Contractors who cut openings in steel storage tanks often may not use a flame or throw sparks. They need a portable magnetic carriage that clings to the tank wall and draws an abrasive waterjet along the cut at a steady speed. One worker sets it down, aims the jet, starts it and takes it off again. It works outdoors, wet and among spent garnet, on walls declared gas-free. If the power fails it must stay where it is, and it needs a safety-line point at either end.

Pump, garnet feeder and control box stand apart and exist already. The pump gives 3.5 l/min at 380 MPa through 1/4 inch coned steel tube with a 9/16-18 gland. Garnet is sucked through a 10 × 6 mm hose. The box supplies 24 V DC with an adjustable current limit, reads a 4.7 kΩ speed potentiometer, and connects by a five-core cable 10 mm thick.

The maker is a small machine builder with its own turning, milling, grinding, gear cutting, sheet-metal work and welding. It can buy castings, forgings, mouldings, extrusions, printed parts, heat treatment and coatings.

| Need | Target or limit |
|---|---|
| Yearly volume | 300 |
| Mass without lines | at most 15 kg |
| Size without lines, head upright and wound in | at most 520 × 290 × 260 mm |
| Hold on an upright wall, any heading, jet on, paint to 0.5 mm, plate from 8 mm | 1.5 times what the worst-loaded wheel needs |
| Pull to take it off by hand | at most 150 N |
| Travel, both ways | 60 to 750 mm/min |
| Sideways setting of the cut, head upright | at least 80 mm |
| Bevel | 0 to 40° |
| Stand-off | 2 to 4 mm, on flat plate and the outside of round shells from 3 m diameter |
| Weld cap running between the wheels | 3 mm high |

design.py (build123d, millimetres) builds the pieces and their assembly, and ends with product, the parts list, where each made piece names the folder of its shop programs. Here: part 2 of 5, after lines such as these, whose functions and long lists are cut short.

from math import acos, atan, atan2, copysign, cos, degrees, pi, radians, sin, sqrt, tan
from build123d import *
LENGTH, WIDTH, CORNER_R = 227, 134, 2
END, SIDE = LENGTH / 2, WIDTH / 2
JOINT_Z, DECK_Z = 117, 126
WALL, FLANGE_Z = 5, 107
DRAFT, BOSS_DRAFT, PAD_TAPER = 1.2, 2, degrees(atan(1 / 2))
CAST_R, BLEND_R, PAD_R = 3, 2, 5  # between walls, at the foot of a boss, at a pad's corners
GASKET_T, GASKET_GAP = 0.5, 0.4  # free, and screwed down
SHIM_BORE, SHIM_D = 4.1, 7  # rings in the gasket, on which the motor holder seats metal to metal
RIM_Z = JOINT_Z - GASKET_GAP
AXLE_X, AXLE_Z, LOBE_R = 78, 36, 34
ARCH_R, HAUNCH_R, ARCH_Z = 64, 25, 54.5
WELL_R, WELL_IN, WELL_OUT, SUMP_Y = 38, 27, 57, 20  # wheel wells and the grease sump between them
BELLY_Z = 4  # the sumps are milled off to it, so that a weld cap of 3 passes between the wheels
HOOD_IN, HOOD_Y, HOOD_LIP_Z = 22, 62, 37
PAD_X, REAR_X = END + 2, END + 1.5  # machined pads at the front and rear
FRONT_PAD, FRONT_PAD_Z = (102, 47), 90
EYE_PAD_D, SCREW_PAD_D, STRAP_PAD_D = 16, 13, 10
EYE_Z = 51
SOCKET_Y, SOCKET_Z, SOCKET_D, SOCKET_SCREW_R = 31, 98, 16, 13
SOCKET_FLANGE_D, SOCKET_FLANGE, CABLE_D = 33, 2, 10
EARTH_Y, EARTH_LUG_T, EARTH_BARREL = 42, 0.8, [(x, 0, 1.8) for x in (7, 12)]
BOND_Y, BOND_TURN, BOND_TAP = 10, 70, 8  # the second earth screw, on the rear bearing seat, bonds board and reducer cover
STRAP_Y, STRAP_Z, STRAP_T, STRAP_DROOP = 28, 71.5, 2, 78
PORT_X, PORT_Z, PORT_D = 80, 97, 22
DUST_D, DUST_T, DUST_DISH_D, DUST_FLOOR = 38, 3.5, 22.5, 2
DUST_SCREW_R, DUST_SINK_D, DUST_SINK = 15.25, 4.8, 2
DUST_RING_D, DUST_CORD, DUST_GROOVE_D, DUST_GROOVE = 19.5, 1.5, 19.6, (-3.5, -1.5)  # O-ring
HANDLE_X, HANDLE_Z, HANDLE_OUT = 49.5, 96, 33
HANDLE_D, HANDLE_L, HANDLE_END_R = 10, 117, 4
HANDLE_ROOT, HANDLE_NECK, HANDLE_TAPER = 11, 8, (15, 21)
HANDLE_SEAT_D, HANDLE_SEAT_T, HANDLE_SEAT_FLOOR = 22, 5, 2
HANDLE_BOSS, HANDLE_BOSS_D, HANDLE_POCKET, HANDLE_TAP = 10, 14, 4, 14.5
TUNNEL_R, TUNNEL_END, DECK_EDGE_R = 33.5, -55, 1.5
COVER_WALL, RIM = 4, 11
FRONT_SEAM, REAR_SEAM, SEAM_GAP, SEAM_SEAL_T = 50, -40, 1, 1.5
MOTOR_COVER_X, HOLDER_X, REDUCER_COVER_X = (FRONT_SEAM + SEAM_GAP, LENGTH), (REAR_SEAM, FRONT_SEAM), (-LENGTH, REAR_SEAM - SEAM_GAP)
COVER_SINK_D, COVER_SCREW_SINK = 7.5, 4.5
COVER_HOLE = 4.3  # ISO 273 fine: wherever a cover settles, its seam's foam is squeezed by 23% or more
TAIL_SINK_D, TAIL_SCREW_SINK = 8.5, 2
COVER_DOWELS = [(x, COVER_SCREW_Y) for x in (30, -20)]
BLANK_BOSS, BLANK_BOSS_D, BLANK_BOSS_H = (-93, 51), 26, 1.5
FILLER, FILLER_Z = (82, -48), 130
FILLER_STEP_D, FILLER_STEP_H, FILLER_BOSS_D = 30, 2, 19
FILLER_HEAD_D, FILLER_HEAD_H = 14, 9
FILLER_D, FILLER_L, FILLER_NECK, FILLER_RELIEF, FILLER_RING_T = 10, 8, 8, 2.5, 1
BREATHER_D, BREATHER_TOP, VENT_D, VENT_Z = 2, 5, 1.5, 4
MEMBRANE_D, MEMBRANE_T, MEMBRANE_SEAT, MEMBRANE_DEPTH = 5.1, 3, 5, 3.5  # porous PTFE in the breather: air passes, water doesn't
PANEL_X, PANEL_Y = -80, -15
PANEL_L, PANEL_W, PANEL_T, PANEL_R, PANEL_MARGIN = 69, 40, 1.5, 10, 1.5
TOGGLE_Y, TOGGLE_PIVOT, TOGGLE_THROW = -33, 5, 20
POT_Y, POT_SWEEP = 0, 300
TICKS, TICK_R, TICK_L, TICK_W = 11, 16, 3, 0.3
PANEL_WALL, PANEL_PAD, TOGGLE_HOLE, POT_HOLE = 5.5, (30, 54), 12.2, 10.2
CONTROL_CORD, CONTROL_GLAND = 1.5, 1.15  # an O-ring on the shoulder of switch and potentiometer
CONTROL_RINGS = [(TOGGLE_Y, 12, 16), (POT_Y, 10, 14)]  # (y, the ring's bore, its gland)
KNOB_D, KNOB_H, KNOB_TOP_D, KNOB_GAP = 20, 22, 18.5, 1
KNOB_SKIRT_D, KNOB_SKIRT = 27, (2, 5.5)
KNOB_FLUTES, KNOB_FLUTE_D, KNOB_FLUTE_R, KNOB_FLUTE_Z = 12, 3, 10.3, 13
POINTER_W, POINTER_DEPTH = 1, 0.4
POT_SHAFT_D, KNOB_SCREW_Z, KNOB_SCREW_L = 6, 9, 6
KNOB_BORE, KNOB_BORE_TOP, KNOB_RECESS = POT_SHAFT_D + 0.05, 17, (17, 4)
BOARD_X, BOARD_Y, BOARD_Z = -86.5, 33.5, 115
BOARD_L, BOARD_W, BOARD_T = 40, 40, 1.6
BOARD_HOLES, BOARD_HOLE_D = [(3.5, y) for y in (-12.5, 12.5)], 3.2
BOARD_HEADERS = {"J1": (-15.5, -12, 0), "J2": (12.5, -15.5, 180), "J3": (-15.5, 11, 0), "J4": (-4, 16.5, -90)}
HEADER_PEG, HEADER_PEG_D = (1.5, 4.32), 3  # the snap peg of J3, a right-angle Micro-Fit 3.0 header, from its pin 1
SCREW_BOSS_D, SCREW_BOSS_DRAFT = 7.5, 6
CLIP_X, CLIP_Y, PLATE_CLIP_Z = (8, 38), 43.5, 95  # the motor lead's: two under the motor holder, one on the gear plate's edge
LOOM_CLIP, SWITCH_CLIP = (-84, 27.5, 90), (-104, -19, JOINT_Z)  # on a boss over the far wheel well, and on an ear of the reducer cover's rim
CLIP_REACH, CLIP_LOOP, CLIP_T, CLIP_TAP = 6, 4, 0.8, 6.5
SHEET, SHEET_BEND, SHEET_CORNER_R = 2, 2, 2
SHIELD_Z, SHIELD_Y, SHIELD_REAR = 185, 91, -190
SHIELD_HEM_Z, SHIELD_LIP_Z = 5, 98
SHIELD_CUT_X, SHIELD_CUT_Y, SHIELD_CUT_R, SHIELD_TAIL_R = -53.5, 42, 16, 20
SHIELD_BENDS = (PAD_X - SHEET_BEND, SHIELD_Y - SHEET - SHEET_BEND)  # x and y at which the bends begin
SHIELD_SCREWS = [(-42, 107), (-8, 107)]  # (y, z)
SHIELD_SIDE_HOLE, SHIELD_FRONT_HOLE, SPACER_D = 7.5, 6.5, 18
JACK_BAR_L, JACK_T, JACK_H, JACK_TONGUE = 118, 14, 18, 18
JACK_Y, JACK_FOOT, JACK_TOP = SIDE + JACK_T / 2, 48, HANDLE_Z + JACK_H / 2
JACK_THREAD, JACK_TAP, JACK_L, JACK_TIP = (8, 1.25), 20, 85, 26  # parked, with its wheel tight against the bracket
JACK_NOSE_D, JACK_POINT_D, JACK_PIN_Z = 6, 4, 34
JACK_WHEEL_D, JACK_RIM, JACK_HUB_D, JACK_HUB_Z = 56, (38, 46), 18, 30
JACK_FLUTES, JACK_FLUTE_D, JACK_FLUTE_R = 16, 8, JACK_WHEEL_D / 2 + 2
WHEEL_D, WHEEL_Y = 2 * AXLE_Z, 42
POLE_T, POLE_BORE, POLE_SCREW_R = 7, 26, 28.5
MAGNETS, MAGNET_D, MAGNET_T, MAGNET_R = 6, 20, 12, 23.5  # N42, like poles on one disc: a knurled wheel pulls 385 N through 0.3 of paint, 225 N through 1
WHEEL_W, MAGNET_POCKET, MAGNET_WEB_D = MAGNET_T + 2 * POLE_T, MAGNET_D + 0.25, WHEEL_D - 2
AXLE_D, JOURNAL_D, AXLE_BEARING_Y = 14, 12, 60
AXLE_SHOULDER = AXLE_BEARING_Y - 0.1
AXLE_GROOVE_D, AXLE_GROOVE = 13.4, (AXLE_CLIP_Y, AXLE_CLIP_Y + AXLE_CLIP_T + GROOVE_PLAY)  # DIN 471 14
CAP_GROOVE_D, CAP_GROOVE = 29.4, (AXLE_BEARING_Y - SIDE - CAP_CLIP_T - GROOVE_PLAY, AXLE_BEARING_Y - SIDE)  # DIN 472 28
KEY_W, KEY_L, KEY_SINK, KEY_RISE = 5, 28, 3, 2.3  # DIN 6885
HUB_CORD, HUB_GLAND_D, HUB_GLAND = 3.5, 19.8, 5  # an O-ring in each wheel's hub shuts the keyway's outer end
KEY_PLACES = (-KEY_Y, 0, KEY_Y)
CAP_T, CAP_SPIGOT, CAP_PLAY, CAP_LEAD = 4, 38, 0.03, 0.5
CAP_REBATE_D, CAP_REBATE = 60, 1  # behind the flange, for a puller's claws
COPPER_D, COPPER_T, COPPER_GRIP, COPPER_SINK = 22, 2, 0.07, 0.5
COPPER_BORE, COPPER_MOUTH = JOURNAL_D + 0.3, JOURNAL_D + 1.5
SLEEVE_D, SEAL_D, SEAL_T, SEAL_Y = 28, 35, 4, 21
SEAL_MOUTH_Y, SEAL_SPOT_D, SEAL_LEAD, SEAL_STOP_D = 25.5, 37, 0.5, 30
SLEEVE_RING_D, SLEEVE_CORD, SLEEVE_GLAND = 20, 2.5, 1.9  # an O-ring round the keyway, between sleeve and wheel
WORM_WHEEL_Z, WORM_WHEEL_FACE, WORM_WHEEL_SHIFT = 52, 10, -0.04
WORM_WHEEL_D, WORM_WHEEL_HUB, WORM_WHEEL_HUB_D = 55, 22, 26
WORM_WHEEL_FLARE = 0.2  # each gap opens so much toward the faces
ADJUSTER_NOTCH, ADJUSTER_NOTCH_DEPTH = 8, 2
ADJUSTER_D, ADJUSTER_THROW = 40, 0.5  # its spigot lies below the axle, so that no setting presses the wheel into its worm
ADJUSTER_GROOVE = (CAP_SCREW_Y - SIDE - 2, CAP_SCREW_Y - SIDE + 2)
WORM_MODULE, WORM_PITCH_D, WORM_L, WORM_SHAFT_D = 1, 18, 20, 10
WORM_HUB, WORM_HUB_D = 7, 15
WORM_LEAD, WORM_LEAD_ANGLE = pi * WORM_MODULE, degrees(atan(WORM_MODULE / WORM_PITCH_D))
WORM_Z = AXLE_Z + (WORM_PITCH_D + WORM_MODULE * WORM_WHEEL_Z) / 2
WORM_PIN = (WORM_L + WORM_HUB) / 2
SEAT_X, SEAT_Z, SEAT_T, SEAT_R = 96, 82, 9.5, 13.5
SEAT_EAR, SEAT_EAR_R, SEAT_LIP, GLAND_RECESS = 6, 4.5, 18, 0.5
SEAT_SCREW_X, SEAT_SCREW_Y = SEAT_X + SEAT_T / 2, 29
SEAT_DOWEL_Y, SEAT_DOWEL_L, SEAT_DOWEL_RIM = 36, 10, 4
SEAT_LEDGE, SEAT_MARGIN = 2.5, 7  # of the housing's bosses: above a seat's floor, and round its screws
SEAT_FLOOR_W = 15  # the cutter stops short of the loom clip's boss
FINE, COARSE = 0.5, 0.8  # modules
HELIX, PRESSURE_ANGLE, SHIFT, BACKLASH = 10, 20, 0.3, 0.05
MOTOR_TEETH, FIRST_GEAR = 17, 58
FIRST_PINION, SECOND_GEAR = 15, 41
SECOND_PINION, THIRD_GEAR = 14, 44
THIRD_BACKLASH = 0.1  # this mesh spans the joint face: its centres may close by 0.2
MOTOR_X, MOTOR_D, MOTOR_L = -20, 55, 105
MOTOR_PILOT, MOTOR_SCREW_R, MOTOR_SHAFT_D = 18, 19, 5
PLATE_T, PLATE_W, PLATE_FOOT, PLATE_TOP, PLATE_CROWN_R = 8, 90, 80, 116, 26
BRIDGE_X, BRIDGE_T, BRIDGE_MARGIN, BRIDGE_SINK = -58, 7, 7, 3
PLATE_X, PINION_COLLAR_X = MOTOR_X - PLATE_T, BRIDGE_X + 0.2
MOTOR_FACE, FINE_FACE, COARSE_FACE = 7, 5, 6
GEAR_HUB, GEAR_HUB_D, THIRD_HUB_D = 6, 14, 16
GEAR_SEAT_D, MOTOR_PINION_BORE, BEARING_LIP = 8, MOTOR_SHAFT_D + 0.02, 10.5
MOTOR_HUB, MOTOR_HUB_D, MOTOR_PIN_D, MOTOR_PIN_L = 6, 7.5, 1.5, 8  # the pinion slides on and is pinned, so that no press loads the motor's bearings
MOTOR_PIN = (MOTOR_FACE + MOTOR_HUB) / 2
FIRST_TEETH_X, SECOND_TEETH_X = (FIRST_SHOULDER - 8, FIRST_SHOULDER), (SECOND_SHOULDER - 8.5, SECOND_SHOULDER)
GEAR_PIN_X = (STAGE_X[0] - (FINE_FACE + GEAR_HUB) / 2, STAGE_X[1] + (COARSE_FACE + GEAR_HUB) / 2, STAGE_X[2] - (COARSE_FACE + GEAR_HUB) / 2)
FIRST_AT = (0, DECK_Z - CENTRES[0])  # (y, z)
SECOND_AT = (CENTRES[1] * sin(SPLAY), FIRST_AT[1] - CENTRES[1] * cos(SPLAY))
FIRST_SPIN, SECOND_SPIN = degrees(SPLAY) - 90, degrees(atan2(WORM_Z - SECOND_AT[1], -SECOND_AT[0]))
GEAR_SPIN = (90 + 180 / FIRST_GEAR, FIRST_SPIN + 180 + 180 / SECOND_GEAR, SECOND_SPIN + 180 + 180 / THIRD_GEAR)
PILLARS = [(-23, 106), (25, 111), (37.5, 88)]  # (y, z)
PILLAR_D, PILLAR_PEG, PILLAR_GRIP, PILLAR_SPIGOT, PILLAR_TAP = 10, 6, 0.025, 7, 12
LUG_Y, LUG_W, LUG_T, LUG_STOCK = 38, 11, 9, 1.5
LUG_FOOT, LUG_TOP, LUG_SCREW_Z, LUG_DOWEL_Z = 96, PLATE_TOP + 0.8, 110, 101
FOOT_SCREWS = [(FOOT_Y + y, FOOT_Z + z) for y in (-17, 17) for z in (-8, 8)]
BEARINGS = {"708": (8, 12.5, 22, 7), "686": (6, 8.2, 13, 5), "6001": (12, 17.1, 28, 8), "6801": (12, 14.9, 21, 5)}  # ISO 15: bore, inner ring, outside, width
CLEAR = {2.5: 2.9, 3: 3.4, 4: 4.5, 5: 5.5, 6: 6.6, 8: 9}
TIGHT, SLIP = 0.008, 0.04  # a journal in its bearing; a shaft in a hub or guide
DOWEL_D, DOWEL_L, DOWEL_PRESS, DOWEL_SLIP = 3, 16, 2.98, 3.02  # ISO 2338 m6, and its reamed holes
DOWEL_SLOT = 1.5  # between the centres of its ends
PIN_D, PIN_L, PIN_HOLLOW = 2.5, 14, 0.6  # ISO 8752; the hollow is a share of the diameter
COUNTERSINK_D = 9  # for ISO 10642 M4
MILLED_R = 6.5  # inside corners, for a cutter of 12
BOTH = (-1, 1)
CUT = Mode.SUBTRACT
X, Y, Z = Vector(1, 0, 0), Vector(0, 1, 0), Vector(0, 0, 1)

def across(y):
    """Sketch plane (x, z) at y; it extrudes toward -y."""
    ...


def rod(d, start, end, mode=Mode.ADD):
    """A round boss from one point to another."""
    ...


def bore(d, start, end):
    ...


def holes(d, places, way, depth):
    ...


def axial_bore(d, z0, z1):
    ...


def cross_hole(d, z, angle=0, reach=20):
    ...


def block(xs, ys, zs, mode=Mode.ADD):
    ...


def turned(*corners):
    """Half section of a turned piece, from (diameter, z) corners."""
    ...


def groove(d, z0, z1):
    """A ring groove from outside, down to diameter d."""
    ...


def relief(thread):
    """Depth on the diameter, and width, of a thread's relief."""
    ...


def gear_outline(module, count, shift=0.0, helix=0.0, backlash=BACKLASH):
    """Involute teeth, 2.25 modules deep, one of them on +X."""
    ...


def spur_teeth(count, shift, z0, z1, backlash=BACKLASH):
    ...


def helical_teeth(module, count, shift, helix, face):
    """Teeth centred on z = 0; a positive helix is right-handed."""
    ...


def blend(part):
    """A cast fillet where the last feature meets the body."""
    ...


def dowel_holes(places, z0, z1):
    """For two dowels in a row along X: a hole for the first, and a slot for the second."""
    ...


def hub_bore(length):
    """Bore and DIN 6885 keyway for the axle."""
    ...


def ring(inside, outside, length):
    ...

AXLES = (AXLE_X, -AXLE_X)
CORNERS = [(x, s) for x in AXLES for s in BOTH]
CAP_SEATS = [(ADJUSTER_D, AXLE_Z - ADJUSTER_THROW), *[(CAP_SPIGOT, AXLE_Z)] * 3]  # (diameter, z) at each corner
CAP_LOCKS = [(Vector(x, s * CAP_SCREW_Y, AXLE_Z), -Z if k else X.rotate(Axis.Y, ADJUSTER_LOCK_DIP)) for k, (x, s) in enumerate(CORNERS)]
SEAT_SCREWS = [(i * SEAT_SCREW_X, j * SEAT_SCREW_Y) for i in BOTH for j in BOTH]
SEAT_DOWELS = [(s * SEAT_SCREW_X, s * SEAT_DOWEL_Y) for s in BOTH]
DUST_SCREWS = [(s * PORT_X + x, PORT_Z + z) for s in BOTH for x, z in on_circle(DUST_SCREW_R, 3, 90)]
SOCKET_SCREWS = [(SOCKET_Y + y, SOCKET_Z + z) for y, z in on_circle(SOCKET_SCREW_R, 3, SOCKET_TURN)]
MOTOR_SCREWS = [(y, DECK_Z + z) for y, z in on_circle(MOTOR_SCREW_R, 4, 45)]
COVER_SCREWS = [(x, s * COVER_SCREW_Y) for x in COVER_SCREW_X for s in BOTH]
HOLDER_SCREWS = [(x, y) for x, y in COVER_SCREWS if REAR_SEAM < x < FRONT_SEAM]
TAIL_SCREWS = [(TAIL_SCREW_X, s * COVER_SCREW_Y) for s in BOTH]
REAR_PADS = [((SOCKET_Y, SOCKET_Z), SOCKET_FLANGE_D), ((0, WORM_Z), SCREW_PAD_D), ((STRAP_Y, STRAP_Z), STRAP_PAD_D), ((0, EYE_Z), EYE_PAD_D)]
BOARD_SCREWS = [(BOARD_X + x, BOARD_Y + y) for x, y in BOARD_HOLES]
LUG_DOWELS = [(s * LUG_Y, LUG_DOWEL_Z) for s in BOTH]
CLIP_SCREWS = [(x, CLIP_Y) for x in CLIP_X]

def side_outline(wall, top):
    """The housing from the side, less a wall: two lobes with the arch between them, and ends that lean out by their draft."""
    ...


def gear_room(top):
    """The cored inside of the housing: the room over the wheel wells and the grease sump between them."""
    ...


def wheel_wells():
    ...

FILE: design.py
def wheel_hoods():
    """Where the wheel wells bulge through the ends."""
    with BuildPart() as hoods:
        with Locations([Plane((x, s * (HOOD_IN + HOOD_Y) / 2, AXLE_Z), x_dir=Z, z_dir=Y) for x, s in CORNERS]):
            Cylinder(WELL_R + WALL, HOOD_Y - HOOD_IN)
        fillet(hoods.edges().filter_by(GeomType.CIRCLE), WALL)
        split(bisect_by=Plane.XY.offset(HOOD_LIP_Z))
        Box(LENGTH - 2 * WALL, WIDTH, 2 * JOINT_Z, mode=CUT)
    return hoods.part


def housing_skin(stock=0):
    """The housing's outer form, with machining stock on the joint face, the sides and the pads."""
    wells, hoods = wheel_wells(), wheel_hoods()
    with BuildPart() as part:
        extrude(Plane.XZ * side_outline(0, DECK_Z), SIDE + 2 * stock, both=True)
        if not stock:
            fillet(part.edges().filter_by(GeomType.LINE).filter_by(lambda edge: abs(edge.tangent_at().Z) > 0.99), CORNER_R)
        add(hoods)
        fillet(part.edges(Select.NEW).filter_by_position(Axis.Z, HOOD_LIP_Z + 1, JOINT_Z), BLEND_R)
        # Pads for shield, cross-feed seat, eyes, socket, end-play screw and strap
        with BuildSketch(Plane.YZ.offset(PAD_X + stock)):
            with Locations((0, FRONT_PAD_Z)):
                RectangleRounded(*(side - stock for side in FRONT_PAD), PAD_R - stock / 2)
            with Locations((0, EYE_Z)):
                Circle((EYE_PAD_D - stock) / 2)
        extrude(amount=-WALL - stock, taper=-PAD_TAPER)
        blend(part)
        with BuildSketch(Plane.YZ.offset(-REAR_X - stock)):
            for at, d in REAR_PADS:
                with Locations(at):
                    Circle((d - stock) / 2)
        extrude(amount=WALL + stock, taper=-PAD_TAPER)
        blend(part)
        add(wells, mode=CUT)
        split(bisect_by=Plane.XY.offset(RIM_Z + stock), keep=Keep.BOTTOM)
    return part.part


def seat_pocket(side):
    """The milled floor of a bearing seat; its ledge squares the seat and takes the worms' thrust."""
    with BuildSketch(Plane.XY.offset(SEAT_Z)) as floor:
        with Locations((side * (SEAT_X + SEAT_T - SEAT_FLOOR_W / 2), 0)):
            RectangleRounded(SEAT_FLOOR_W, 2 * (EARTH_Y + SEAT_MARGIN + BLEND_R), MILLED_R)
    return floor.sketch


def make_housing():
    skin, room = housing_skin(), gear_room(DECK_Z)
    with BuildPart() as part:
        add(skin)
        add(room, mode=CUT)
        block((-END, END), (-WELL_IN, WELL_IN), (0, BELLY_Z), CUT)
        # Seats of the tracking adjuster and the caps, with their set screws
        for (x, s), (d, z) in zip(CORNERS, CAP_SEATS):
            with Locations(Plane((x, s * SIDE, z), z_dir=Y * s)):
                CounterSinkHole(d / 2, d / 2 + CAP_LEAD, SIDE - WELL_OUT, 90)
        for at, way in CAP_LOCKS:
            holes(4, [at], way, WELL_R)
        # Each lip seal's seat has a spot face, a lead-in and a shoulder
        holes(SEAL_STOP_D, [(x, -WELL_IN, AXLE_Z) for x in AXLES], Y, 2 * WELL_IN)
        with Locations([Plane((x, s * SEAL_MOUTH_Y, AXLE_Z), z_dir=Y * s) for x, s in CORNERS]):
            Cylinder(SEAL_SPOT_D / 2, WALL, align=(Align.CENTER, Align.CENTER, Align.MIN), mode=CUT)
            CounterSinkHole(SEAL_D / 2, SEAL_D / 2 + SEAL_LEAD, SEAL_MOUTH_Y - SEAL_Y, 90)
        # From the joint face: covers, dowels, bearing seats, earth screw and the socket loom's clip
        holes(4, [(*at, RIM_Z) for at in COVER_SCREWS + TAIL_SCREWS], -Z, 11)
        holes(DOWEL_PRESS, [(*at, RIM_Z) for at in COVER_DOWELS], -Z, 8)
        for s in BOTH:
            extrude(seat_pocket(s), SEAT_LEDGE, mode=CUT)
        holes(5, [(*at, SEAT_Z) for at in SEAT_SCREWS], -Z, 10.5)
        holes(DOWEL_PRESS, [(*at, SEAT_Z) for at in SEAT_DOWELS], -Z, SEAT_DOWEL_L / 2 + 1)
        holes(4, [(-SEAT_SCREW_X, EARTH_Y, SEAT_Z)], -Z, 9.5)
        holes(3, [LOOM_CLIP], -Z, CLIP_TAP)
        # Sides: dust ports, handle and shield spacers
        holes(PORT_D, [(s * PORT_X, -SIDE, PORT_Z) for s in BOTH], Y, RIM)
        holes(2.5, [(x, -SIDE, z) for x, z in DUST_SCREWS], Y, 7)
        holes(CLEAR[6], [(s * HANDLE_X, -SIDE, HANDLE_Z) for s in BOTH], Y, HANDLE_BOSS)
        holes(6, [(s * HANDLE_X, SIDE, HANDLE_Z) for s in BOTH], -Y, HANDLE_BOSS)
        # Ends: eyes, cross-feed seat, shield, socket, end-play screw and the socket cap's strap
        holes(6, [(PAD_X, 0, EYE_Z)], -X, 12)
        holes(5, [(PAD_X, *at) for at in FOOT_SCREWS + SHIELD_SCREWS], -X, 13)
        holes(6, [(-REAR_X, 0, EYE_Z)], X, 12)
        holes(SOCKET_D, [(-REAR_X, SOCKET_Y, SOCKET_Z)], X, 8)
        holes(3, [(-REAR_X, *at) for at in SOCKET_SCREWS], X, 8)
        holes(5, [(-REAR_X, 0, WORM_Z)], X, 8)
        holes(4, [(-REAR_X, STRAP_Y, STRAP_Z)], X, 8)
    return part.part


def cover_form(wall, foot):
    """The deck and motor tunnel of all three covers, down to a height; with a wall, the hollow beneath them."""
    r, lean, below = TUNNEL_R - wall, tan(radians(DRAFT)), JOINT_Z - foot
    with BuildPart() as tunnel:
        with BuildSketch(Plane.YZ.offset(-END)):
            with BuildLine():
                crown = CenterArc((0, DECK_Z), r, BOSS_DRAFT, 180 - 2 * BOSS_DRAFT)
                flare = (crown @ 0).X + ((crown @ 0).Y - JOINT_Z) * tan(radians(BOSS_DRAFT))
                Polyline(crown @ 1, (-flare, JOINT_Z), (flare, JOINT_Z), crown @ 0)
            make_face()
        extrude(amount=LENGTH + 10)
        split(bisect_by=Plane((TUNNEL_END + wall, 0, DECK_Z), z_dir=(1, 0, -lean)))
        fillet([edge for edge in tunnel.faces().sort_by(Axis.X)[0].edges() if edge.center().Z > JOINT_Z + 1], CAST_R + 1)
    with BuildPart() as form:
        block((-END - 10, END + 10), (-WIDTH, WIDTH), (foot, DECK_Z - wall))
        add(tunnel.part)
        deck = form.faces().filter_by(Axis.Z).sort_by(Axis.Z)[-1]
        fillet([edge for edge in deck.edges() if abs(edge.center().Y) < SIDE and abs(edge.center().X) < END], CAST_R + wall)
        length, width, corner, edge_r = (LENGTH - 2 * WALL, WIDTH - 2 * RIM, PAD_R, CAST_R) if wall else (LENGTH, WIDTH, CORNER_R, DECK_EDGE_R)
        with BuildSketch(Plane.XY.offset(foot)):
            RectangleRounded(length + 2 * below * lean, width + 2 * below * lean, corner + below * lean)
        extrude(amount=DECK_Z + TUNNEL_R + 1 - foot, taper=DRAFT, mode=Mode.INTERSECT)
        fillet(form.edges().sort_by_distance((0, SIDE, DECK_Z))[0], edge_r)
    return form.part


def cover_shell(x0, x1, stock=0):
    """A length of the deck as cast, with machining stock on its joint face and seams."""
    form, hollow = cover_form(0, JOINT_Z - stock), cover_form(COVER_WALL, JOINT_Z - stock)
    with BuildPart() as part:
        add(form)
        add(hollow, mode=CUT)
        block((x0 - stock, x1 + stock), (-WIDTH, WIDTH), (0, SHIELD_Z), Mode.INTERSECT)
    return part.part


def cover_screw_holes(x0, x1):
    for places, d, sink in ((COVER_SCREWS, COVER_SINK_D, COVER_SCREW_SINK), (TAIL_SCREWS, TAIL_SINK_D, TAIL_SCREW_SINK)):
        if own := [(x, y, DECK_Z) for x, y in places if x0 < x < x1]:
            with Locations(own):
                CounterBoreHole(COVER_HOLE / 2, d / 2, sink)


def boss(at, foot_d, top_d, height):
    """A cast boss; a negative height hangs down."""
    with Locations(Plane(at, z_dir=(0, 0, height))):
        Cone(foot_d / 2, top_d / 2, abs(height), align=(Align.CENTER, Align.CENTER, Align.MIN))


def screw_boss(at, stock):  # it hangs from the deck
    height, slope = DECK_Z - 1 - BOARD_Z, 2 * tan(radians(SCREW_BOSS_DRAFT))
    boss((*at, DECK_Z - 1), SCREW_BOSS_D + slope * height, SCREW_BOSS_D - slope * stock, -height - stock)


def motor_cover_casting(stock=0):
    shell, height = cover_shell(*MOTOR_COVER_X, stock), FILLER_Z - DECK_Z
    with BuildPart() as part:
        add(shell)
        boss((*FILLER, DECK_Z), FILLER_STEP_D, FILLER_STEP_D - 3, FILLER_STEP_H)
        boss((*FILLER, DECK_Z), FILLER_BOSS_D + height, FILLER_BOSS_D - stock, height + stock)
        fillet(part.edges(Select.NEW), CAST_R)
    return part.part


def make_rear_motor_cover():
    casting = motor_cover_casting()
    with BuildPart() as part:
        add(casting)
        cover_screw_holes(*MOTOR_COVER_X)
        bore(FILLER_D, (*FILLER, FILLER_Z), (*FILLER, JOINT_Z))
    return part.part


def motor_holder_casting(stock=0):
    shell = cover_shell(*HOLDER_X, stock)
    with BuildPart() as part:
        add(shell)
        with BuildSketch(Plane.XY.offset(LUG_FOOT)):  # lugs that carry the gear plate
            with Locations([(MOTOR_X + (LUG_T - LUG_STOCK) / 2, s * LUG_Y) for s in BOTH]):
                RectangleRounded(LUG_T + LUG_STOCK, LUG_W, BLEND_R)
        extrude(amount=DECK_Z - 1 - LUG_FOOT, taper=-BOSS_DRAFT)
        blend(part)
        for at in CLIP_SCREWS:
            screw_boss(at, stock)
            blend(part)
    return part.part


def make_motor_holder():
    casting = motor_holder_casting()
    with BuildPart() as part:
        add(casting)
        cover_screw_holes(*HOLDER_X)
        # The lugs' milled face, their screws and dowels, the cover's dowels and the clips' screws
        block((MOTOR_X - 10, MOTOR_X), (-LUG_Y - LUG_W, LUG_Y + LUG_W), (LUG_FOOT, LUG_TOP), CUT)
        holes(5, [(MOTOR_X, s * LUG_Y, LUG_SCREW_Z) for s in BOTH], X, LUG_T + 2)
        holes(DOWEL_PRESS, [(MOTOR_X, *at) for at in LUG_DOWELS], X, LUG_T + 2)
        dowel_holes(COVER_DOWELS, JOINT_Z, DECK_Z)
        holes(3, [(*at, BOARD_Z) for at in CLIP_SCREWS], Z, 8)
    return part.part


def panel_outline(margin, z):
    with BuildSketch(Plane.XY.offset(z)) as outline:
        with Locations((PANEL_X, PANEL_Y)):
            Circle(PANEL_L / 2 + margin)
            Rectangle(PANEL_W + 2 * margin, 2 * PANEL_L, mode=Mode.INTERSECT)
        fillet(outline.vertices(), PANEL_R + margin)
    return outline.sketch


def control_holes():
    bore(TOGGLE_HOLE, (PANEL_X, TOGGLE_Y, DECK_Z), (PANEL_X, TOGGLE_Y, JOINT_Z))
    bore(POT_HOLE, (PANEL_X, POT_Y, DECK_Z), (PANEL_X, POT_Y, JOINT_Z))


def reducer_cover_casting(stock=0):
    shell = cover_shell(*REDUCER_COVER_X, stock)
    with BuildPart() as part:
        add(shell)
        boss((*BLANK_BOSS, DECK_Z - 1), BLANK_BOSS_D + 2, BLANK_BOSS_D - 2 * BLANK_BOSS_H, BLANK_BOSS_H + 1)
        blend(part)
        # Pad for switch and potentiometer, and the board's bosses
        with BuildSketch(Plane.XY.offset(DECK_Z - PANEL_WALL - stock)):
            with Locations((PANEL_X, PANEL_Y)):
                RectangleRounded(*(side - stock for side in PANEL_PAD), PAD_R - stock / 2)
        extrude(amount=PANEL_WALL - COVER_WALL + stock + 1, taper=-PAD_TAPER)
        blend(part)
        for at in BOARD_SCREWS:
            screw_boss(at, stock)
            blend(part)
        with BuildSketch(Plane(SWITCH_CLIP).offset(-stock)):  # an ear on the rim for the switch lead's clip
            Circle(SCREW_BOSS_D / 2)
            Rectangle(SCREW_BOSS_D, SCREW_BOSS_D, align=(Align.MAX, Align.CENTER))
        extrude(amount=DECK_Z - 1 - JOINT_Z + stock, taper=-BOSS_DRAFT)
        blend(part)
    return part.part


def make_reducer_cover():
    casting = reducer_cover_casting()
    with BuildPart() as part:
        add(casting)
        cover_screw_holes(*REDUCER_COVER_X)
        extrude(panel_outline(PANEL_MARGIN, DECK_Z), -PANEL_T, mode=CUT)
        control_holes()
        # Glands for the controls' O-rings, and the screws of board and clip
        for y, _, gland in CONTROL_RINGS:
            holes(gland, [(PANEL_X, y, DECK_Z - PANEL_WALL)], Z, CONTROL_GLAND)
        holes(3, [(*at, BOARD_Z) for at in BOARD_SCREWS], Z, 8)
        holes(3, [SWITCH_CLIP], Z, CLIP_TAP)
    return part.part


def make_cover_gasket():
    with BuildPart() as part:
        with BuildSketch():
            RectangleRounded(LENGTH, WIDTH, CORNER_R)
            RectangleRounded(LENGTH - 2 * WALL, WIDTH - 2 * RIM, PAD_R, mode=CUT)
            with Locations(COVER_SCREWS + TAIL_SCREWS + COVER_DOWELS):
                Circle(CLEAR[4] / 2, mode=CUT)
            with Locations(HOLDER_SCREWS):
                Circle(SHIM_D / 2 + 0.1, mode=CUT)
        extrude(amount=GASKET_T)
    return part.part


def make_socket_gasket():
    with BuildPart() as part:
        with BuildSketch():
            Circle(SOCKET_FLANGE_D / 2)
            Circle(SOCKET_D / 2, mode=CUT)
            with PolarLocations(SOCKET_SCREW_R, 3):
                Circle(CLEAR[3] / 2, mode=CUT)
        extrude(amount=GASKET_T)
    return part.part


def make_seam_seal():  # closed-cell foam, stuck to each end of the motor holder
    """x and y are the carriage's y and z."""
    seam = Plane.YZ.to_local_coords(cover_shell(0, 10).faces().sort_by(Axis.X)[0])
    with BuildPart() as part:
        extrude(seam, SEAM_SEAL_T, dir=Z)
    return part.part


def make_control_panel():
    with BuildPart() as part:
        extrude(panel_outline(0, DECK_Z), -PANEL_T)
        control_holes()
        with BuildSketch(Plane.XY.offset(DECK_Z)):  # speed scale
            with Locations((PANEL_X, POT_Y)):
                with PolarLocations(TICK_R, TICKS, -POT_SWEEP / 2, POT_SWEEP, endpoint=True):
                    Rectangle(TICK_L, TICK_W)
        extrude(amount=-TICK_W, mode=CUT)
    return part.part


def make_speed_knob():
    recess, high = KNOB_RECESS
    with BuildPart() as part:
        revolve(turned((recess, 0), (KNOB_SKIRT_D, 0), (KNOB_SKIRT_D, KNOB_SKIRT[0]), (KNOB_D, KNOB_SKIRT[1]), (KNOB_TOP_D, KNOB_H - 1),
                       (KNOB_TOP_D - 2, KNOB_H), (0, KNOB_H), (0, high), (recess, high)), Axis.Z)
        with BuildSketch(Plane.XY.offset(KNOB_FLUTE_Z)):
            with PolarLocations(KNOB_FLUTE_R, KNOB_FLUTES, 180 / KNOB_FLUTES):
                Circle(KNOB_FLUTE_D / 2)
        extrude(amount=KNOB_H, mode=CUT)
        # Pointer, bore and set screw
        with BuildSketch(Plane.XY.offset(KNOB_H)):
            SlotCenterPoint((KNOB_D / 2, 0), (0, 0), POINTER_W)
        extrude(amount=-POINTER_DEPTH, mode=CUT)
        axial_bore(KNOB_BORE, 0, KNOB_BORE_TOP)
        holes(3, [(0, 0, KNOB_SCREW_Z)], Y, KNOB_D)
    return part.part


def make_filler_plug():
    with BuildPart() as part:
        revolve(turned((0, -FILLER_L), (FILLER_NECK, -FILLER_L), (FILLER_D, 1 - FILLER_L), (FILLER_D, -FILLER_RELIEF), (FILLER_NECK, -FILLER_RELIEF), (FILLER_NECK, 0),
                       (FILLER_D, 0), (FILLER_D, FILLER_RING_T), (FILLER_HEAD_D, FILLER_RING_T), (FILLER_HEAD_D, FILLER_HEAD_H - 1),
                       (FILLER_HEAD_D - 2, FILLER_HEAD_H), (0, FILLER_HEAD_H)), Axis.Z)
        # Breather and its membrane's seat
        axial_bore(BREATHER_D, -FILLER_L, BREATHER_TOP)
        axial_bore(MEMBRANE_SEAT, -FILLER_L, MEMBRANE_DEPTH - FILLER_L)
        cross_hole(VENT_D, VENT_Z)
    return part.part

def make_dust_cover():
    """z = 0 is the housing's side."""
    spigot = PORT_D - 0.1
    with BuildPart() as part:
        revolve(turned((0, -WALL), (spigot - 0.8, -WALL), (spigot, 0.4 - WALL), (spigot, 0), (DUST_D, 0), (DUST_D, DUST_T - 0.6),
                       (DUST_D - 1.2, DUST_T), (DUST_DISH_D, DUST_T), (DUST_DISH_D - 2, DUST_FLOOR), (0, DUST_FLOOR)), Axis.Z)
        groove(DUST_GROOVE_D, *DUST_GROOVE)  # for the O-ring
        with Locations((0, 0, DUST_T)):
            with PolarLocations(DUST_SCREW_R, 3):
                CounterBoreHole(CLEAR[2.5] / 2, DUST_SINK_D / 2, DUST_SINK)
    return part.part


def make_handle_bar():
    """The posts enter from +X."""
    with BuildPart() as part:
        Cylinder(HANDLE_D / 2, HANDLE_L)
        fillet(part.edges().filter_by(GeomType.CIRCLE), HANDLE_END_R)
        holes(HANDLE_NECK, [(HANDLE_D / 2, 0, s * HANDLE_X) for s in BOTH], -X, HANDLE_POCKET)
    return part.part


def make_handle_post():
    """z = 0 is the housing's side."""
    tip, neck = HANDLE_OUT - HANDLE_D / 2 + HANDLE_POCKET, HANDLE_NECK - 0.1
    with BuildPart() as part:
        revolve(turned((0, HANDLE_SEAT_FLOOR), (HANDLE_ROOT, HANDLE_SEAT_FLOOR), (HANDLE_ROOT, HANDLE_TAPER[0]),
                       (neck, HANDLE_TAPER[1]), (neck, tip), (0, tip)), Axis.Z)
        axial_bore(6, HANDLE_SEAT_FLOOR, HANDLE_TAP)
    return part.part


def make_handle_seat():
    with BuildPart() as part:
        revolve(turned((CLEAR[6], 0), (HANDLE_SEAT_D, 0), (HANDLE_SEAT_D, HANDLE_SEAT_T - 1), (HANDLE_SEAT_D - 2, HANDLE_SEAT_T),
                       (HANDLE_ROOT + 0.4, HANDLE_SEAT_T), (HANDLE_ROOT + 0.4, HANDLE_SEAT_FLOOR), (CLEAR[6], HANDLE_SEAT_FLOOR)), Axis.Z)
    return part.part


def folded_leg(plane, outside, foot):
    """Section of one leg of the shield, with its bend."""
    outer = SHEET + SHEET_BEND
    with BuildSketch(plane) as leg:
        with Locations((outside - outer, SHIELD_Z - outer)):
            Circle(outer)
            Circle(SHEET_BEND, mode=CUT)
            Rectangle(outer, outer, align=Align.MIN, mode=Mode.INTERSECT)
        with Locations((outside - SHEET, foot)):
            Rectangle(SHEET, SHIELD_Z - outer - foot, align=Align.MIN)
    return leg.sketch


def make_shield():
    front, side = SHIELD_BENDS
    with BuildPart() as part:
        with BuildSketch(Plane.XY.offset(SHIELD_Z)) as roof:
            Polygon((front, -SIDE), (front, side), (SHIELD_REAR, side), (SHIELD_REAR, SHIELD_CUT_Y), (SHIELD_CUT_X, SHIELD_CUT_Y), (SHIELD_CUT_X, -SIDE), align=None)
            fillet(roof.vertices().sort_by_distance((SHIELD_CUT_X, SHIELD_CUT_Y))[0], SHIELD_CUT_R)
            fillet(roof.vertices().sort_by_distance((SHIELD_REAR, SHIELD_CUT_Y))[0], SHIELD_TAIL_R)
            fillet(roof.vertices().sort_by_distance((SHIELD_CUT_X, -SIDE))[0], SHEET_CORNER_R)
        extrude(amount=-SHEET)
        extrude(folded_leg(Plane.YZ.offset(SHIELD_REAR), SHIELD_Y, SHIELD_HEM_Z), front - SHIELD_REAR)
        extrude(folded_leg(across(side), PAD_X + SHEET, SHIELD_LIP_Z), side + SIDE)
        with BuildSketch(across(SHIELD_Y)):  # arch over a pipe
            with Locations((0, ARCH_Z - ARCH_R)):
                Circle(ARCH_R)
        extrude(amount=SHEET, mode=CUT)
        fillet(part.edges().filter_by(Axis.Y).group_by(Axis.Z)[0], SHEET_CORNER_R)
        fillet(part.edges().filter_by(Axis.X).filter_by_position(Axis.Z, SHIELD_LIP_Z - 1, SHIELD_LIP_Z + 1), SHEET_CORNER_R)
        for s in BOTH:
            bore(SHIELD_SIDE_HOLE, (s * HANDLE_X, SIDE, HANDLE_Z), (s * HANDLE_X, SHIELD_Y, HANDLE_Z))
        for y, z in SHIELD_SCREWS:
            bore(SHIELD_FRONT_HOLE, (PAD_X, y, z), (PAD_X + SHEET, y, z))
    return part.part


def make_shield_spacer():
    return ring(CLEAR[6], SPACER_D, SHIELD_Y - SHEET - SIDE - JACK_T)


def make_jack_bracket():  # it lies on the housing's side, under the shield's spacers
    with BuildPart() as part:
        with BuildSketch(across(SIDE + JACK_T)) as outline:
            with Locations((0, JACK_TOP)):
                RectangleRounded(JACK_BAR_L, JACK_H, CORNER_R, align=(Align.CENTER, Align.MAX))
                Rectangle(JACK_TONGUE, JACK_TOP - JACK_FOOT, align=(Align.CENTER, Align.MAX))
            fillet([outline.vertices().sort_by_distance((s * JACK_TONGUE / 2, JACK_TOP - JACK_H))[0] for s in BOTH], MILLED_R)
        extrude(amount=JACK_T)
        with Locations((0, JACK_Y, JACK_TOP)):
            CounterBoreHole(JACK_THREAD[0] / 2, CLEAR[8] / 2, JACK_TOP - JACK_FOOT - JACK_TAP)
        holes(CLEAR[6], [(s * HANDLE_X, SIDE, HANDLE_Z) for s in BOTH], Y, JACK_T)
    return part.part


def make_jack_screw():
    d, depth, nose, top = JACK_THREAD[0], relief(JACK_THREAD)[0], JACK_NOSE_D - SLIP, JACK_TIP + JACK_L
    with BuildPart() as part:
        revolve(turned((0, JACK_TIP), (JACK_POINT_D, JACK_TIP), (nose, JACK_TIP + 1), (nose, JACK_FOOT), (d, JACK_FOOT),
                       (d, top - depth / 2), (d - depth, top), (0, top)), Axis.Z)
        cross_hole(PIN_D, JACK_PIN_Z, 90)
    return part.part


def make_jack_wheel():
    with BuildPart() as part:
        rod(JACK_WHEEL_D, (0, 0, JACK_RIM[0]), (0, 0, JACK_RIM[1]))
        chamfer(part.edges().filter_by(GeomType.CIRCLE), 1)
        rod(JACK_HUB_D, (0, 0, JACK_HUB_Z), (0, 0, JACK_FOOT))
        with BuildSketch(Plane.XY.offset(JACK_HUB_Z)):
            with PolarLocations(JACK_FLUTE_R, JACK_FLUTES):
                Circle(JACK_FLUTE_D / 2)
        extrude(amount=JACK_FOOT - JACK_HUB_Z, mode=CUT)
        axial_bore(JACK_NOSE_D, JACK_HUB_Z, JACK_FOOT)
        cross_hole(PIN_D, JACK_PIN_Z, 90)
    return part.part


# ---------------------------------------------------------------- axles and wheels
def cap_body(spigot):
    """Flange, spigot and the seats of an axle's bearing and gland; z = 0 is the housing's side."""
    inner, seat, (_, _, outside, width) = WELL_OUT - SIDE, AXLE_BEARING_Y - SIDE, BEARINGS["6001"]
    with BuildPart() as part:
        revolve(turned((outside + 0.6, inner), (spigot - 2 * CAP_LEAD, inner), (spigot, inner + CAP_LEAD), (spigot, 0),
                       (CAP_REBATE_D, 0), (CAP_REBATE_D, CAP_REBATE), (2 * LOBE_R, CAP_REBATE), (2 * LOBE_R, CAP_T - 0.8), (2 * LOBE_R - 1.6, CAP_T),
                       (COPPER_D, CAP_T), (COPPER_D, seat + width), (outside, seat + width), (outside, inner + 0.3)), Axis.Z)
        axial_bore(CAP_GROOVE_D, *CAP_GROOVE)
    return part.part


def make_axle_cap():
    return cap_body(CAP_SPIGOT - CAP_PLAY)


def adjuster_blank():
    body = cap_body(ADJUSTER_D + 6 * ADJUSTER_THROW)
    with BuildPart() as part:
        add(body)
        groove(CAP_SPIGOT, *ADJUSTER_GROOVE)
    return part.part


def make_tracking_adjuster():
    """Turned by its notches, and locked by the set screw in its groove, it steers the axle: 20 degrees move this end by 0.17."""
    blank, inner, spigot = adjuster_blank(), WELL_OUT - SIDE, ADJUSTER_D - CAP_PLAY
    waste = turned((spigot - 2 * CAP_LEAD, inner), (spigot, inner + CAP_LEAD), (spigot, 0), (spigot + 10, 0), (spigot + 10, inner))
    with BuildPart() as part:
        add(blank)
        revolve(Pos(-ADJUSTER_THROW, 0) * waste, Axis((-ADJUSTER_THROW, 0, 0), Z), mode=CUT)
        with BuildSketch():
            with Locations([(0, s * LOBE_R) for s in BOTH]):
                SlotOverall(ADJUSTER_NOTCH, 2 * ADJUSTER_NOTCH_DEPTH)
        extrude(amount=CAP_T, mode=CUT)
    return part.part


def make_copper_gland():
    with BuildPart() as part:
        revolve(turned((COPPER_BORE, 0), (COPPER_D - 0.6, 0), (COPPER_D + COPPER_GRIP, 0.3), (COPPER_D + COPPER_GRIP, COPPER_T),
                       (COPPER_MOUTH, COPPER_T), (COPPER_BORE, COPPER_T - 0.6)), Axis.Z)
    return part.part


def key_outline(z):
    with BuildSketch(Plane((AXLE_D / 2 - KEY_SINK, 0, z), x_dir=(0, 0, 1), z_dir=(1, 0, 0))) as outline:
        SlotOverall(KEY_L, KEY_W)
    return outline.sketch


def make_axle():
    tip = SIDE + CAP_T
    with BuildPart() as part:
        rod(JOURNAL_D + TIGHT, (0, 0, -tip), (0, 0, tip))
        chamfer(part.edges().filter_by(GeomType.CIRCLE), 0.6)
        rod(AXLE_D - SLIP, (0, 0, -AXLE_SHOULDER), (0, 0, AXLE_SHOULDER))
        chamfer(part.edges().filter_by(GeomType.CIRCLE).group_by(SortBy.RADIUS)[-1], 0.3)
        for s in BOTH:
            groove(AXLE_GROOVE_D, *(s * z for z in AXLE_GROOVE))
        for z in KEY_PLACES:
            extrude(key_outline(z), KEY_W, mode=CUT)
    return part.part


def throat_shift(z):
    """The worm wheel's profile shift at z from its middle plane: the teeth rise with the worm's pitch circle."""
    r = WORM_PITCH_D / 2
    return WORM_WHEEL_SHIFT + (r - sqrt(r ** 2 - z ** 2)) / WORM_MODULE


def make_worm_wheel():  # throated, so that it bears on the worm along a line: 260 MPa at 12 N m
    with BuildPart() as part:
        for share in (-1, -0.5, 0, 0.5, 1):
            z = share * WORM_WHEEL_FACE / 2
            with BuildSketch(Plane.XY.offset(z)):
                add(gear_outline(WORM_MODULE, WORM_WHEEL_Z, throat_shift(z), WORM_LEAD_ANGLE, BACKLASH + WORM_WHEEL_FLARE * share ** 4),
                    rotation=degrees(2 * z / WORM_PITCH_D / WORM_WHEEL_Z))
        loft()
        Cylinder(WORM_WHEEL_D / 2, WORM_WHEEL_HUB, rotation=(0, 0, 180 / WORM_WHEEL_Z), mode=Mode.INTERSECT)
        Cylinder(WORM_WHEEL_HUB_D / 2, WORM_WHEEL_HUB)
        hub_bore(WORM_WHEEL_HUB)
    return part.part


def make_axle_sleeve():  # spaces a wheel from the worm wheel, and runs in the lip seal
    length = WHEEL_Y - WHEEL_W / 2 - WORM_WHEEL_HUB / 2
    with BuildPart() as part:
        rod(SLEEVE_D, (0, 0, 0), (0, 0, length))
        chamfer(part.edges().filter_by(GeomType.CIRCLE), 0.5)
        hub_bore(length)
        axial_bore(SLEEVE_RING_D + 2 * SLEEVE_CORD, length - SLEEVE_GLAND, length)
    return part.part


def make_magnet_holder():
    face = WHEEL_W / 2
    with BuildPart() as part:
        Cylinder((POLE_BORE - 0.04) / 2, WHEEL_W)
        chamfer(part.edges().filter_by(GeomType.CIRCLE), 0.5)
        Cylinder(MAGNET_WEB_D / 2, MAGNET_T)
        with PolarLocations(MAGNET_R, MAGNETS):
            Hole(MAGNET_POCKET / 2)
        with PolarLocations(POLE_SCREW_R, MAGNETS, 30):
            Hole(2)
        hub_bore(WHEEL_W)
        revolve(turned((0, face - HUB_GLAND), (HUB_GLAND_D, face - HUB_GLAND), (HUB_GLAND_D, face - 2 * SEAL_LEAD), (HUB_GLAND_D + 2 * SEAL_LEAD, face), (0, face)),
                Axis.Z, mode=CUT)
    return part.part


def make_pole_disc():
    # Its tread has a straight knurl, DIN 82 RAA 0.8, which bites through wet paint and rust; it is drawn plain
    with BuildPart() as part:
        rod(WHEEL_D, (0, 0, 0), (0, 0, POLE_T))
        chamfer(part.edges().filter_by(GeomType.CIRCLE), 0.5)
        axial_bore(POLE_BORE, 0, POLE_T)
        with Locations((0, 0, POLE_T)):
            with PolarLocations(POLE_SCREW_R, 3, 30):
                CounterSinkHole(CLEAR[4] / 2, COUNTERSINK_D / 2, counter_sink_angle=90)
    return part.part


# ---------------------------------------------------------------- worm shaft and reducer
def worm_blank():
    crest = WORM_PITCH_D / 2 + WORM_MODULE
    with BuildPart() as part:
        Cylinder(crest, WORM_L, rotation=(0, 0, 90))
        chamfer(part.edges().filter_by(GeomType.CIRCLE), crest - WORM_HUB_D / 2)
        rod(WORM_HUB_D, (0, 0, WORM_L / 2), (0, 0, WORM_L / 2 + WORM_HUB))
        axial_bore(WORM_SHAFT_D, -WORM_L, WORM_L)
    return part.part


def make_worm():
    """One start, right-handed; a groove lies on +X at z = 0."""
    blank, lead, slope = worm_blank(), WORM_LEAD, tan(radians(PRESSURE_ANGLE))
    pitch_r, half = WORM_PITCH_D / 2, lead / 4 + BACKLASH
    with BuildPart() as gap:
        with BuildLine():
            Helix(lead, lead, pitch_r)
        with BuildSketch(Plane.XZ):
            Polygon(*[(pitch_r + r, s * (half + r * slope)) for r, s in ((-1.25, -1), (1.3, -1), (1.3, 1), (-1.25, 1))], align=None)
        sweep(is_frenet=True)
    with BuildPart() as part:
        add(blank)
        for turn in range(-4, 4):
            with Locations((0, 0, turn * lead)):
                add(gap.part, mode=CUT)
        cross_hole(PIN_D, WORM_PIN)
    return part.part


def make_worm_shaft():
    journal, _, _, width = BEARINGS["708"]
    tip = SEAT_X + width - 0.5
    with BuildPart() as part:
        rod(journal + TIGHT, (0, 0, -tip), (0, 0, tip))
        chamfer(part.edges().filter_by(GeomType.CIRCLE), 0.5)
        rod(WORM_SHAFT_D - SLIP, (0, 0, -SEAT_X), (0, 0, SEAT_X))
        chamfer(part.edges().filter_by(GeomType.CIRCLE).group_by(SortBy.RADIUS)[-1], 0.3)
        for s in BOTH:
            cross_hole(PIN_D, s * (AXLE_X + WORM_PIN), 90)
        cross_hole(PIN_D, GEAR_PIN_X[2], GEAR_SPIN[2])
    return part.part


def bearing_seat(depth):
    """Hangs by two ears on the housing's bosses, where a dowel sets it sideways. Z is the worm shaft, Y is up."""
    ear = SEAT_Z - WORM_Z
    with BuildPart() as part:
        with BuildSketch() as outline:
            with Locations((-SEAT_SCREW_Y - SEAT_EAR, ear)):
                Rectangle(SEAT_SCREW_Y + SEAT_EAR + SEAT_DOWEL_Y + SEAT_DOWEL_RIM, SEAT_EAR, align=Align.MIN)
            Circle(SEAT_R)
            Rectangle(2 * SEAT_R, ear + 1, align=(Align.CENTER, Align.MIN))
            fillet([outline.vertices().sort_by_distance((s * SEAT_R, ear))[0] for s in BOTH], SEAT_EAR_R)
        extrude(amount=SEAT_T)
        axial_bore(BEARINGS["708"][2], 0, depth)
        axial_bore(SEAT_LIP, 0, SEAT_T)
        for s in BOTH:
            bore(CLEAR[5], (s * SEAT_SCREW_Y, ear, SEAT_T / 2), (s * SEAT_SCREW_Y, ear + SEAT_EAR, SEAT_T / 2))
        with BuildSketch(across(ear + SEAT_EAR)):
            with Locations((SEAT_DOWEL_Y, SEAT_T / 2)):
                SlotCenterToCenter(DOWEL_SLOT, DOWEL_SLIP, rotation=90)
        extrude(amount=SEAT_EAR, mode=CUT)
    return part.part


def make_front_bearing_seat():
    return bearing_seat(BEARINGS["708"][3])


def make_rear_bearing_seat():
    seat = bearing_seat(SEAT_T)
    with BuildPart() as part:
        add(seat)
        holes(4, [(-BOND_Y, SEAT_Z + SEAT_EAR - WORM_Z, SEAT_T / 2)], -Y, BOND_TAP)  # for the second earth screw
    return part.part


def make_bearing_gland():
    """The end-play screw presses it on the rear bearing's outer ring."""
    d, thick = BEARINGS["708"][2] - 0.1, SEAT_T - BEARINGS["708"][3]
    with BuildPart() as part:
        revolve(turned((0, GLAND_RECESS), (SEAT_LIP, GLAND_RECESS), (SEAT_LIP, 0), (d, 0), (d, thick), (0, thick)), Axis.Z)
    return part.part


def make_motor_pinion():
    with BuildPart() as part:
        helical_teeth(FINE, MOTOR_TEETH, SHIFT, HELIX, MOTOR_FACE)
        rod(MOTOR_HUB_D, (0, 0, MOTOR_FACE / 2), (0, 0, MOTOR_FACE / 2 + MOTOR_HUB))
        axial_bore(MOTOR_PINION_BORE, -MOTOR_FACE, MOTOR_FACE + MOTOR_HUB)
        cross_hole(MOTOR_PIN_D, MOTOR_PIN)
    return part.part


def pinned_hub(face, d, seat):
    section = turned((0, 0), (d + 4, 0), (d + 4, face / 2), (d, face / 2), (d, face / 2 + GEAR_HUB), (0, face / 2 + GEAR_HUB)).face()
    revolve(section.fillet_2d(0.8, section.vertices().sort_by_distance((d / 2, 0, face / 2))[:1]), Axis.Z)
    axial_bore(seat, -face, face + GEAR_HUB)
    cross_hole(PIN_D, (face + GEAR_HUB) / 2)


def make_first_gear():
    with BuildPart() as part:
        helical_teeth(FINE, FIRST_GEAR, -SHIFT, -HELIX, FINE_FACE)
        pinned_hub(FINE_FACE, GEAR_HUB_D, GEAR_SEAT_D)
    return part.part


def make_second_gear():
    with BuildPart() as part:
        spur_teeth(SECOND_GEAR, -SHIFT, -COARSE_FACE / 2, COARSE_FACE / 2)
        pinned_hub(COARSE_FACE, GEAR_HUB_D, GEAR_SEAT_D)
    return part.part


def make_third_gear():
    with BuildPart() as part:
        spur_teeth(THIRD_GEAR, -SHIFT, -COARSE_FACE / 2, COARSE_FACE / 2, THIRD_BACKLASH)
        pinned_hub(COARSE_FACE, THIRD_HUB_D, WORM_SHAFT_D)
    return part.part


def pinion_shaft(count, z0, z1, pin_z, pin_angle):
    """A pinion cut on its shaft, between two 686 bearings; z is the carriage's x."""
    journal, _, _, width = BEARINGS["686"]
    with BuildPart() as part:
        rod(journal + TIGHT, (0, 0, BRIDGE_X - width), (0, 0, PLATE_X + width))
        chamfer(part.edges().filter_by(GeomType.CIRCLE), 0.4)
        rod(GEAR_SEAT_D - SLIP / 2, (0, 0, PINION_COLLAR_X), (0, 0, PLATE_X))
        chamfer(part.edges().filter_by(GeomType.CIRCLE).group_by(SortBy.RADIUS)[-1], 0.3)
        spur_teeth(count, SHIFT, z0, z1)
        cross_hole(PIN_D, pin_z, pin_angle)
    return part.part


def make_first_pinion_shaft():
    return pinion_shaft(FIRST_PINION, *FIRST_TEETH_X, GEAR_PIN_X[0], GEAR_SPIN[0] - FIRST_SPIN)


def make_second_pinion_shaft():
    return pinion_shaft(SECOND_PINION, *SECOND_TEETH_X, GEAR_PIN_X[1], GEAR_SPIN[1] - SECOND_SPIN)


def make_gear_plate():
    """x and y are the carriage's y and z; z = 0 faces the gears."""
    _, _, outside, width = BEARINGS["686"]
    with BuildPart() as part:
        with BuildSketch() as outline:
            with Locations((0, PLATE_FOOT)):
                RectangleRounded(PLATE_W, PLATE_TOP - PLATE_FOOT, 4, align=(Align.CENTER, Align.MIN))
            with Locations((0, DECK_Z)):
                Circle(PLATE_CROWN_R)
            fillet([outline.vertices().sort_by_distance((s * (PLATE_CROWN_R - 2), PLATE_TOP))[0] for s in BOTH], MILLED_R)
        extrude(amount=PLATE_T)
        bore(MOTOR_PILOT, (0, DECK_Z, 0), (0, DECK_Z, PLATE_T))
        with Locations([Plane((*at, 0), z_dir=(0, 0, -1)) for at in MOTOR_SCREWS]):
            CounterSinkHole(CLEAR[4] / 2, COUNTERSINK_D / 2, counter_sink_angle=90)
        for at in (FIRST_AT, SECOND_AT):
            bore(outside, (*at, 0), (*at, width))
            bore(BEARING_LIP, (*at, 0), (*at, PLATE_T))
        with Locations(PILLARS):
            Hole(PILLAR_PEG / 2)
        with Locations([(s * LUG_Y, LUG_SCREW_Z) for s in BOTH]):
            Hole(CLEAR[5] / 2)
        dowel_holes(LUG_DOWELS, 0, PLATE_T)
        holes(3, [(PLATE_W / 2, PLATE_CLIP_Z, PLATE_T / 2)], -X, CLIP_TAP)  # for the motor lead's clip
    return part.part


def make_gear_bridge():
    """As the gear plate; z = 0 faces the gears."""
    _, _, outside, width = BEARINGS["686"]
    with BuildPart() as part:
        with BuildSketch():
            Polygon(PILLARS[0], (SECOND_AT[0] - 3, SECOND_AT[1] - 2.5), PILLARS[2], PILLARS[1], (-2, PILLARS[1][1]), align=None)
            offset(amount=BRIDGE_MARGIN)
        extrude(amount=-BRIDGE_T)
        for at in (FIRST_AT, SECOND_AT):
            bore(outside, (*at, 0), (*at, -width))
            bore(BEARING_LIP, (*at, 0), (*at, -BRIDGE_T))
        holes(PILLAR_SPIGOT, [(*at, 0) for at in PILLARS], -Z, BRIDGE_SINK)
        with Locations([Plane((*at, -BRIDGE_T), z_dir=-Z) for at in PILLARS]):
            CounterSinkHole(CLEAR[4] / 2, COUNTERSINK_D / 2, counter_sink_angle=90)
    return part.part


def make_pillar():
    span, spigot, peg = PLATE_X - BRIDGE_X, PILLAR_SPIGOT - SLIP, PILLAR_PEG + PILLAR_GRIP
    foot, tip = 0.5 - BRIDGE_SINK, span + PLATE_T - 0.5
    with BuildPart() as part:
        revolve(turned((0, foot), (spigot - 0.6, foot), (spigot, foot + 0.3), (spigot, 0), (PILLAR_D, 0), (PILLAR_D, span),
                       (peg, span), (peg, tip - 0.5), (peg - 0.6, tip), (0, tip)), Axis.Z)
        axial_bore(4, foot, PILLAR_TAP)
    return part.part


def make_suppression_board():
    with BuildPart() as part:
        with BuildSketch():
            RectangleRounded(BOARD_L, BOARD_W, 2)
            with Locations(BOARD_HOLES):
                Circle(BOARD_HOLE_D / 2, mode=CUT)
            with Locations(BOARD_HEADERS["J3"][:2]), Locations(HEADER_PEG):
                Circle(HEADER_PEG_D / 2, mode=CUT)
        extrude(amount=BOARD_T)
    return part.part
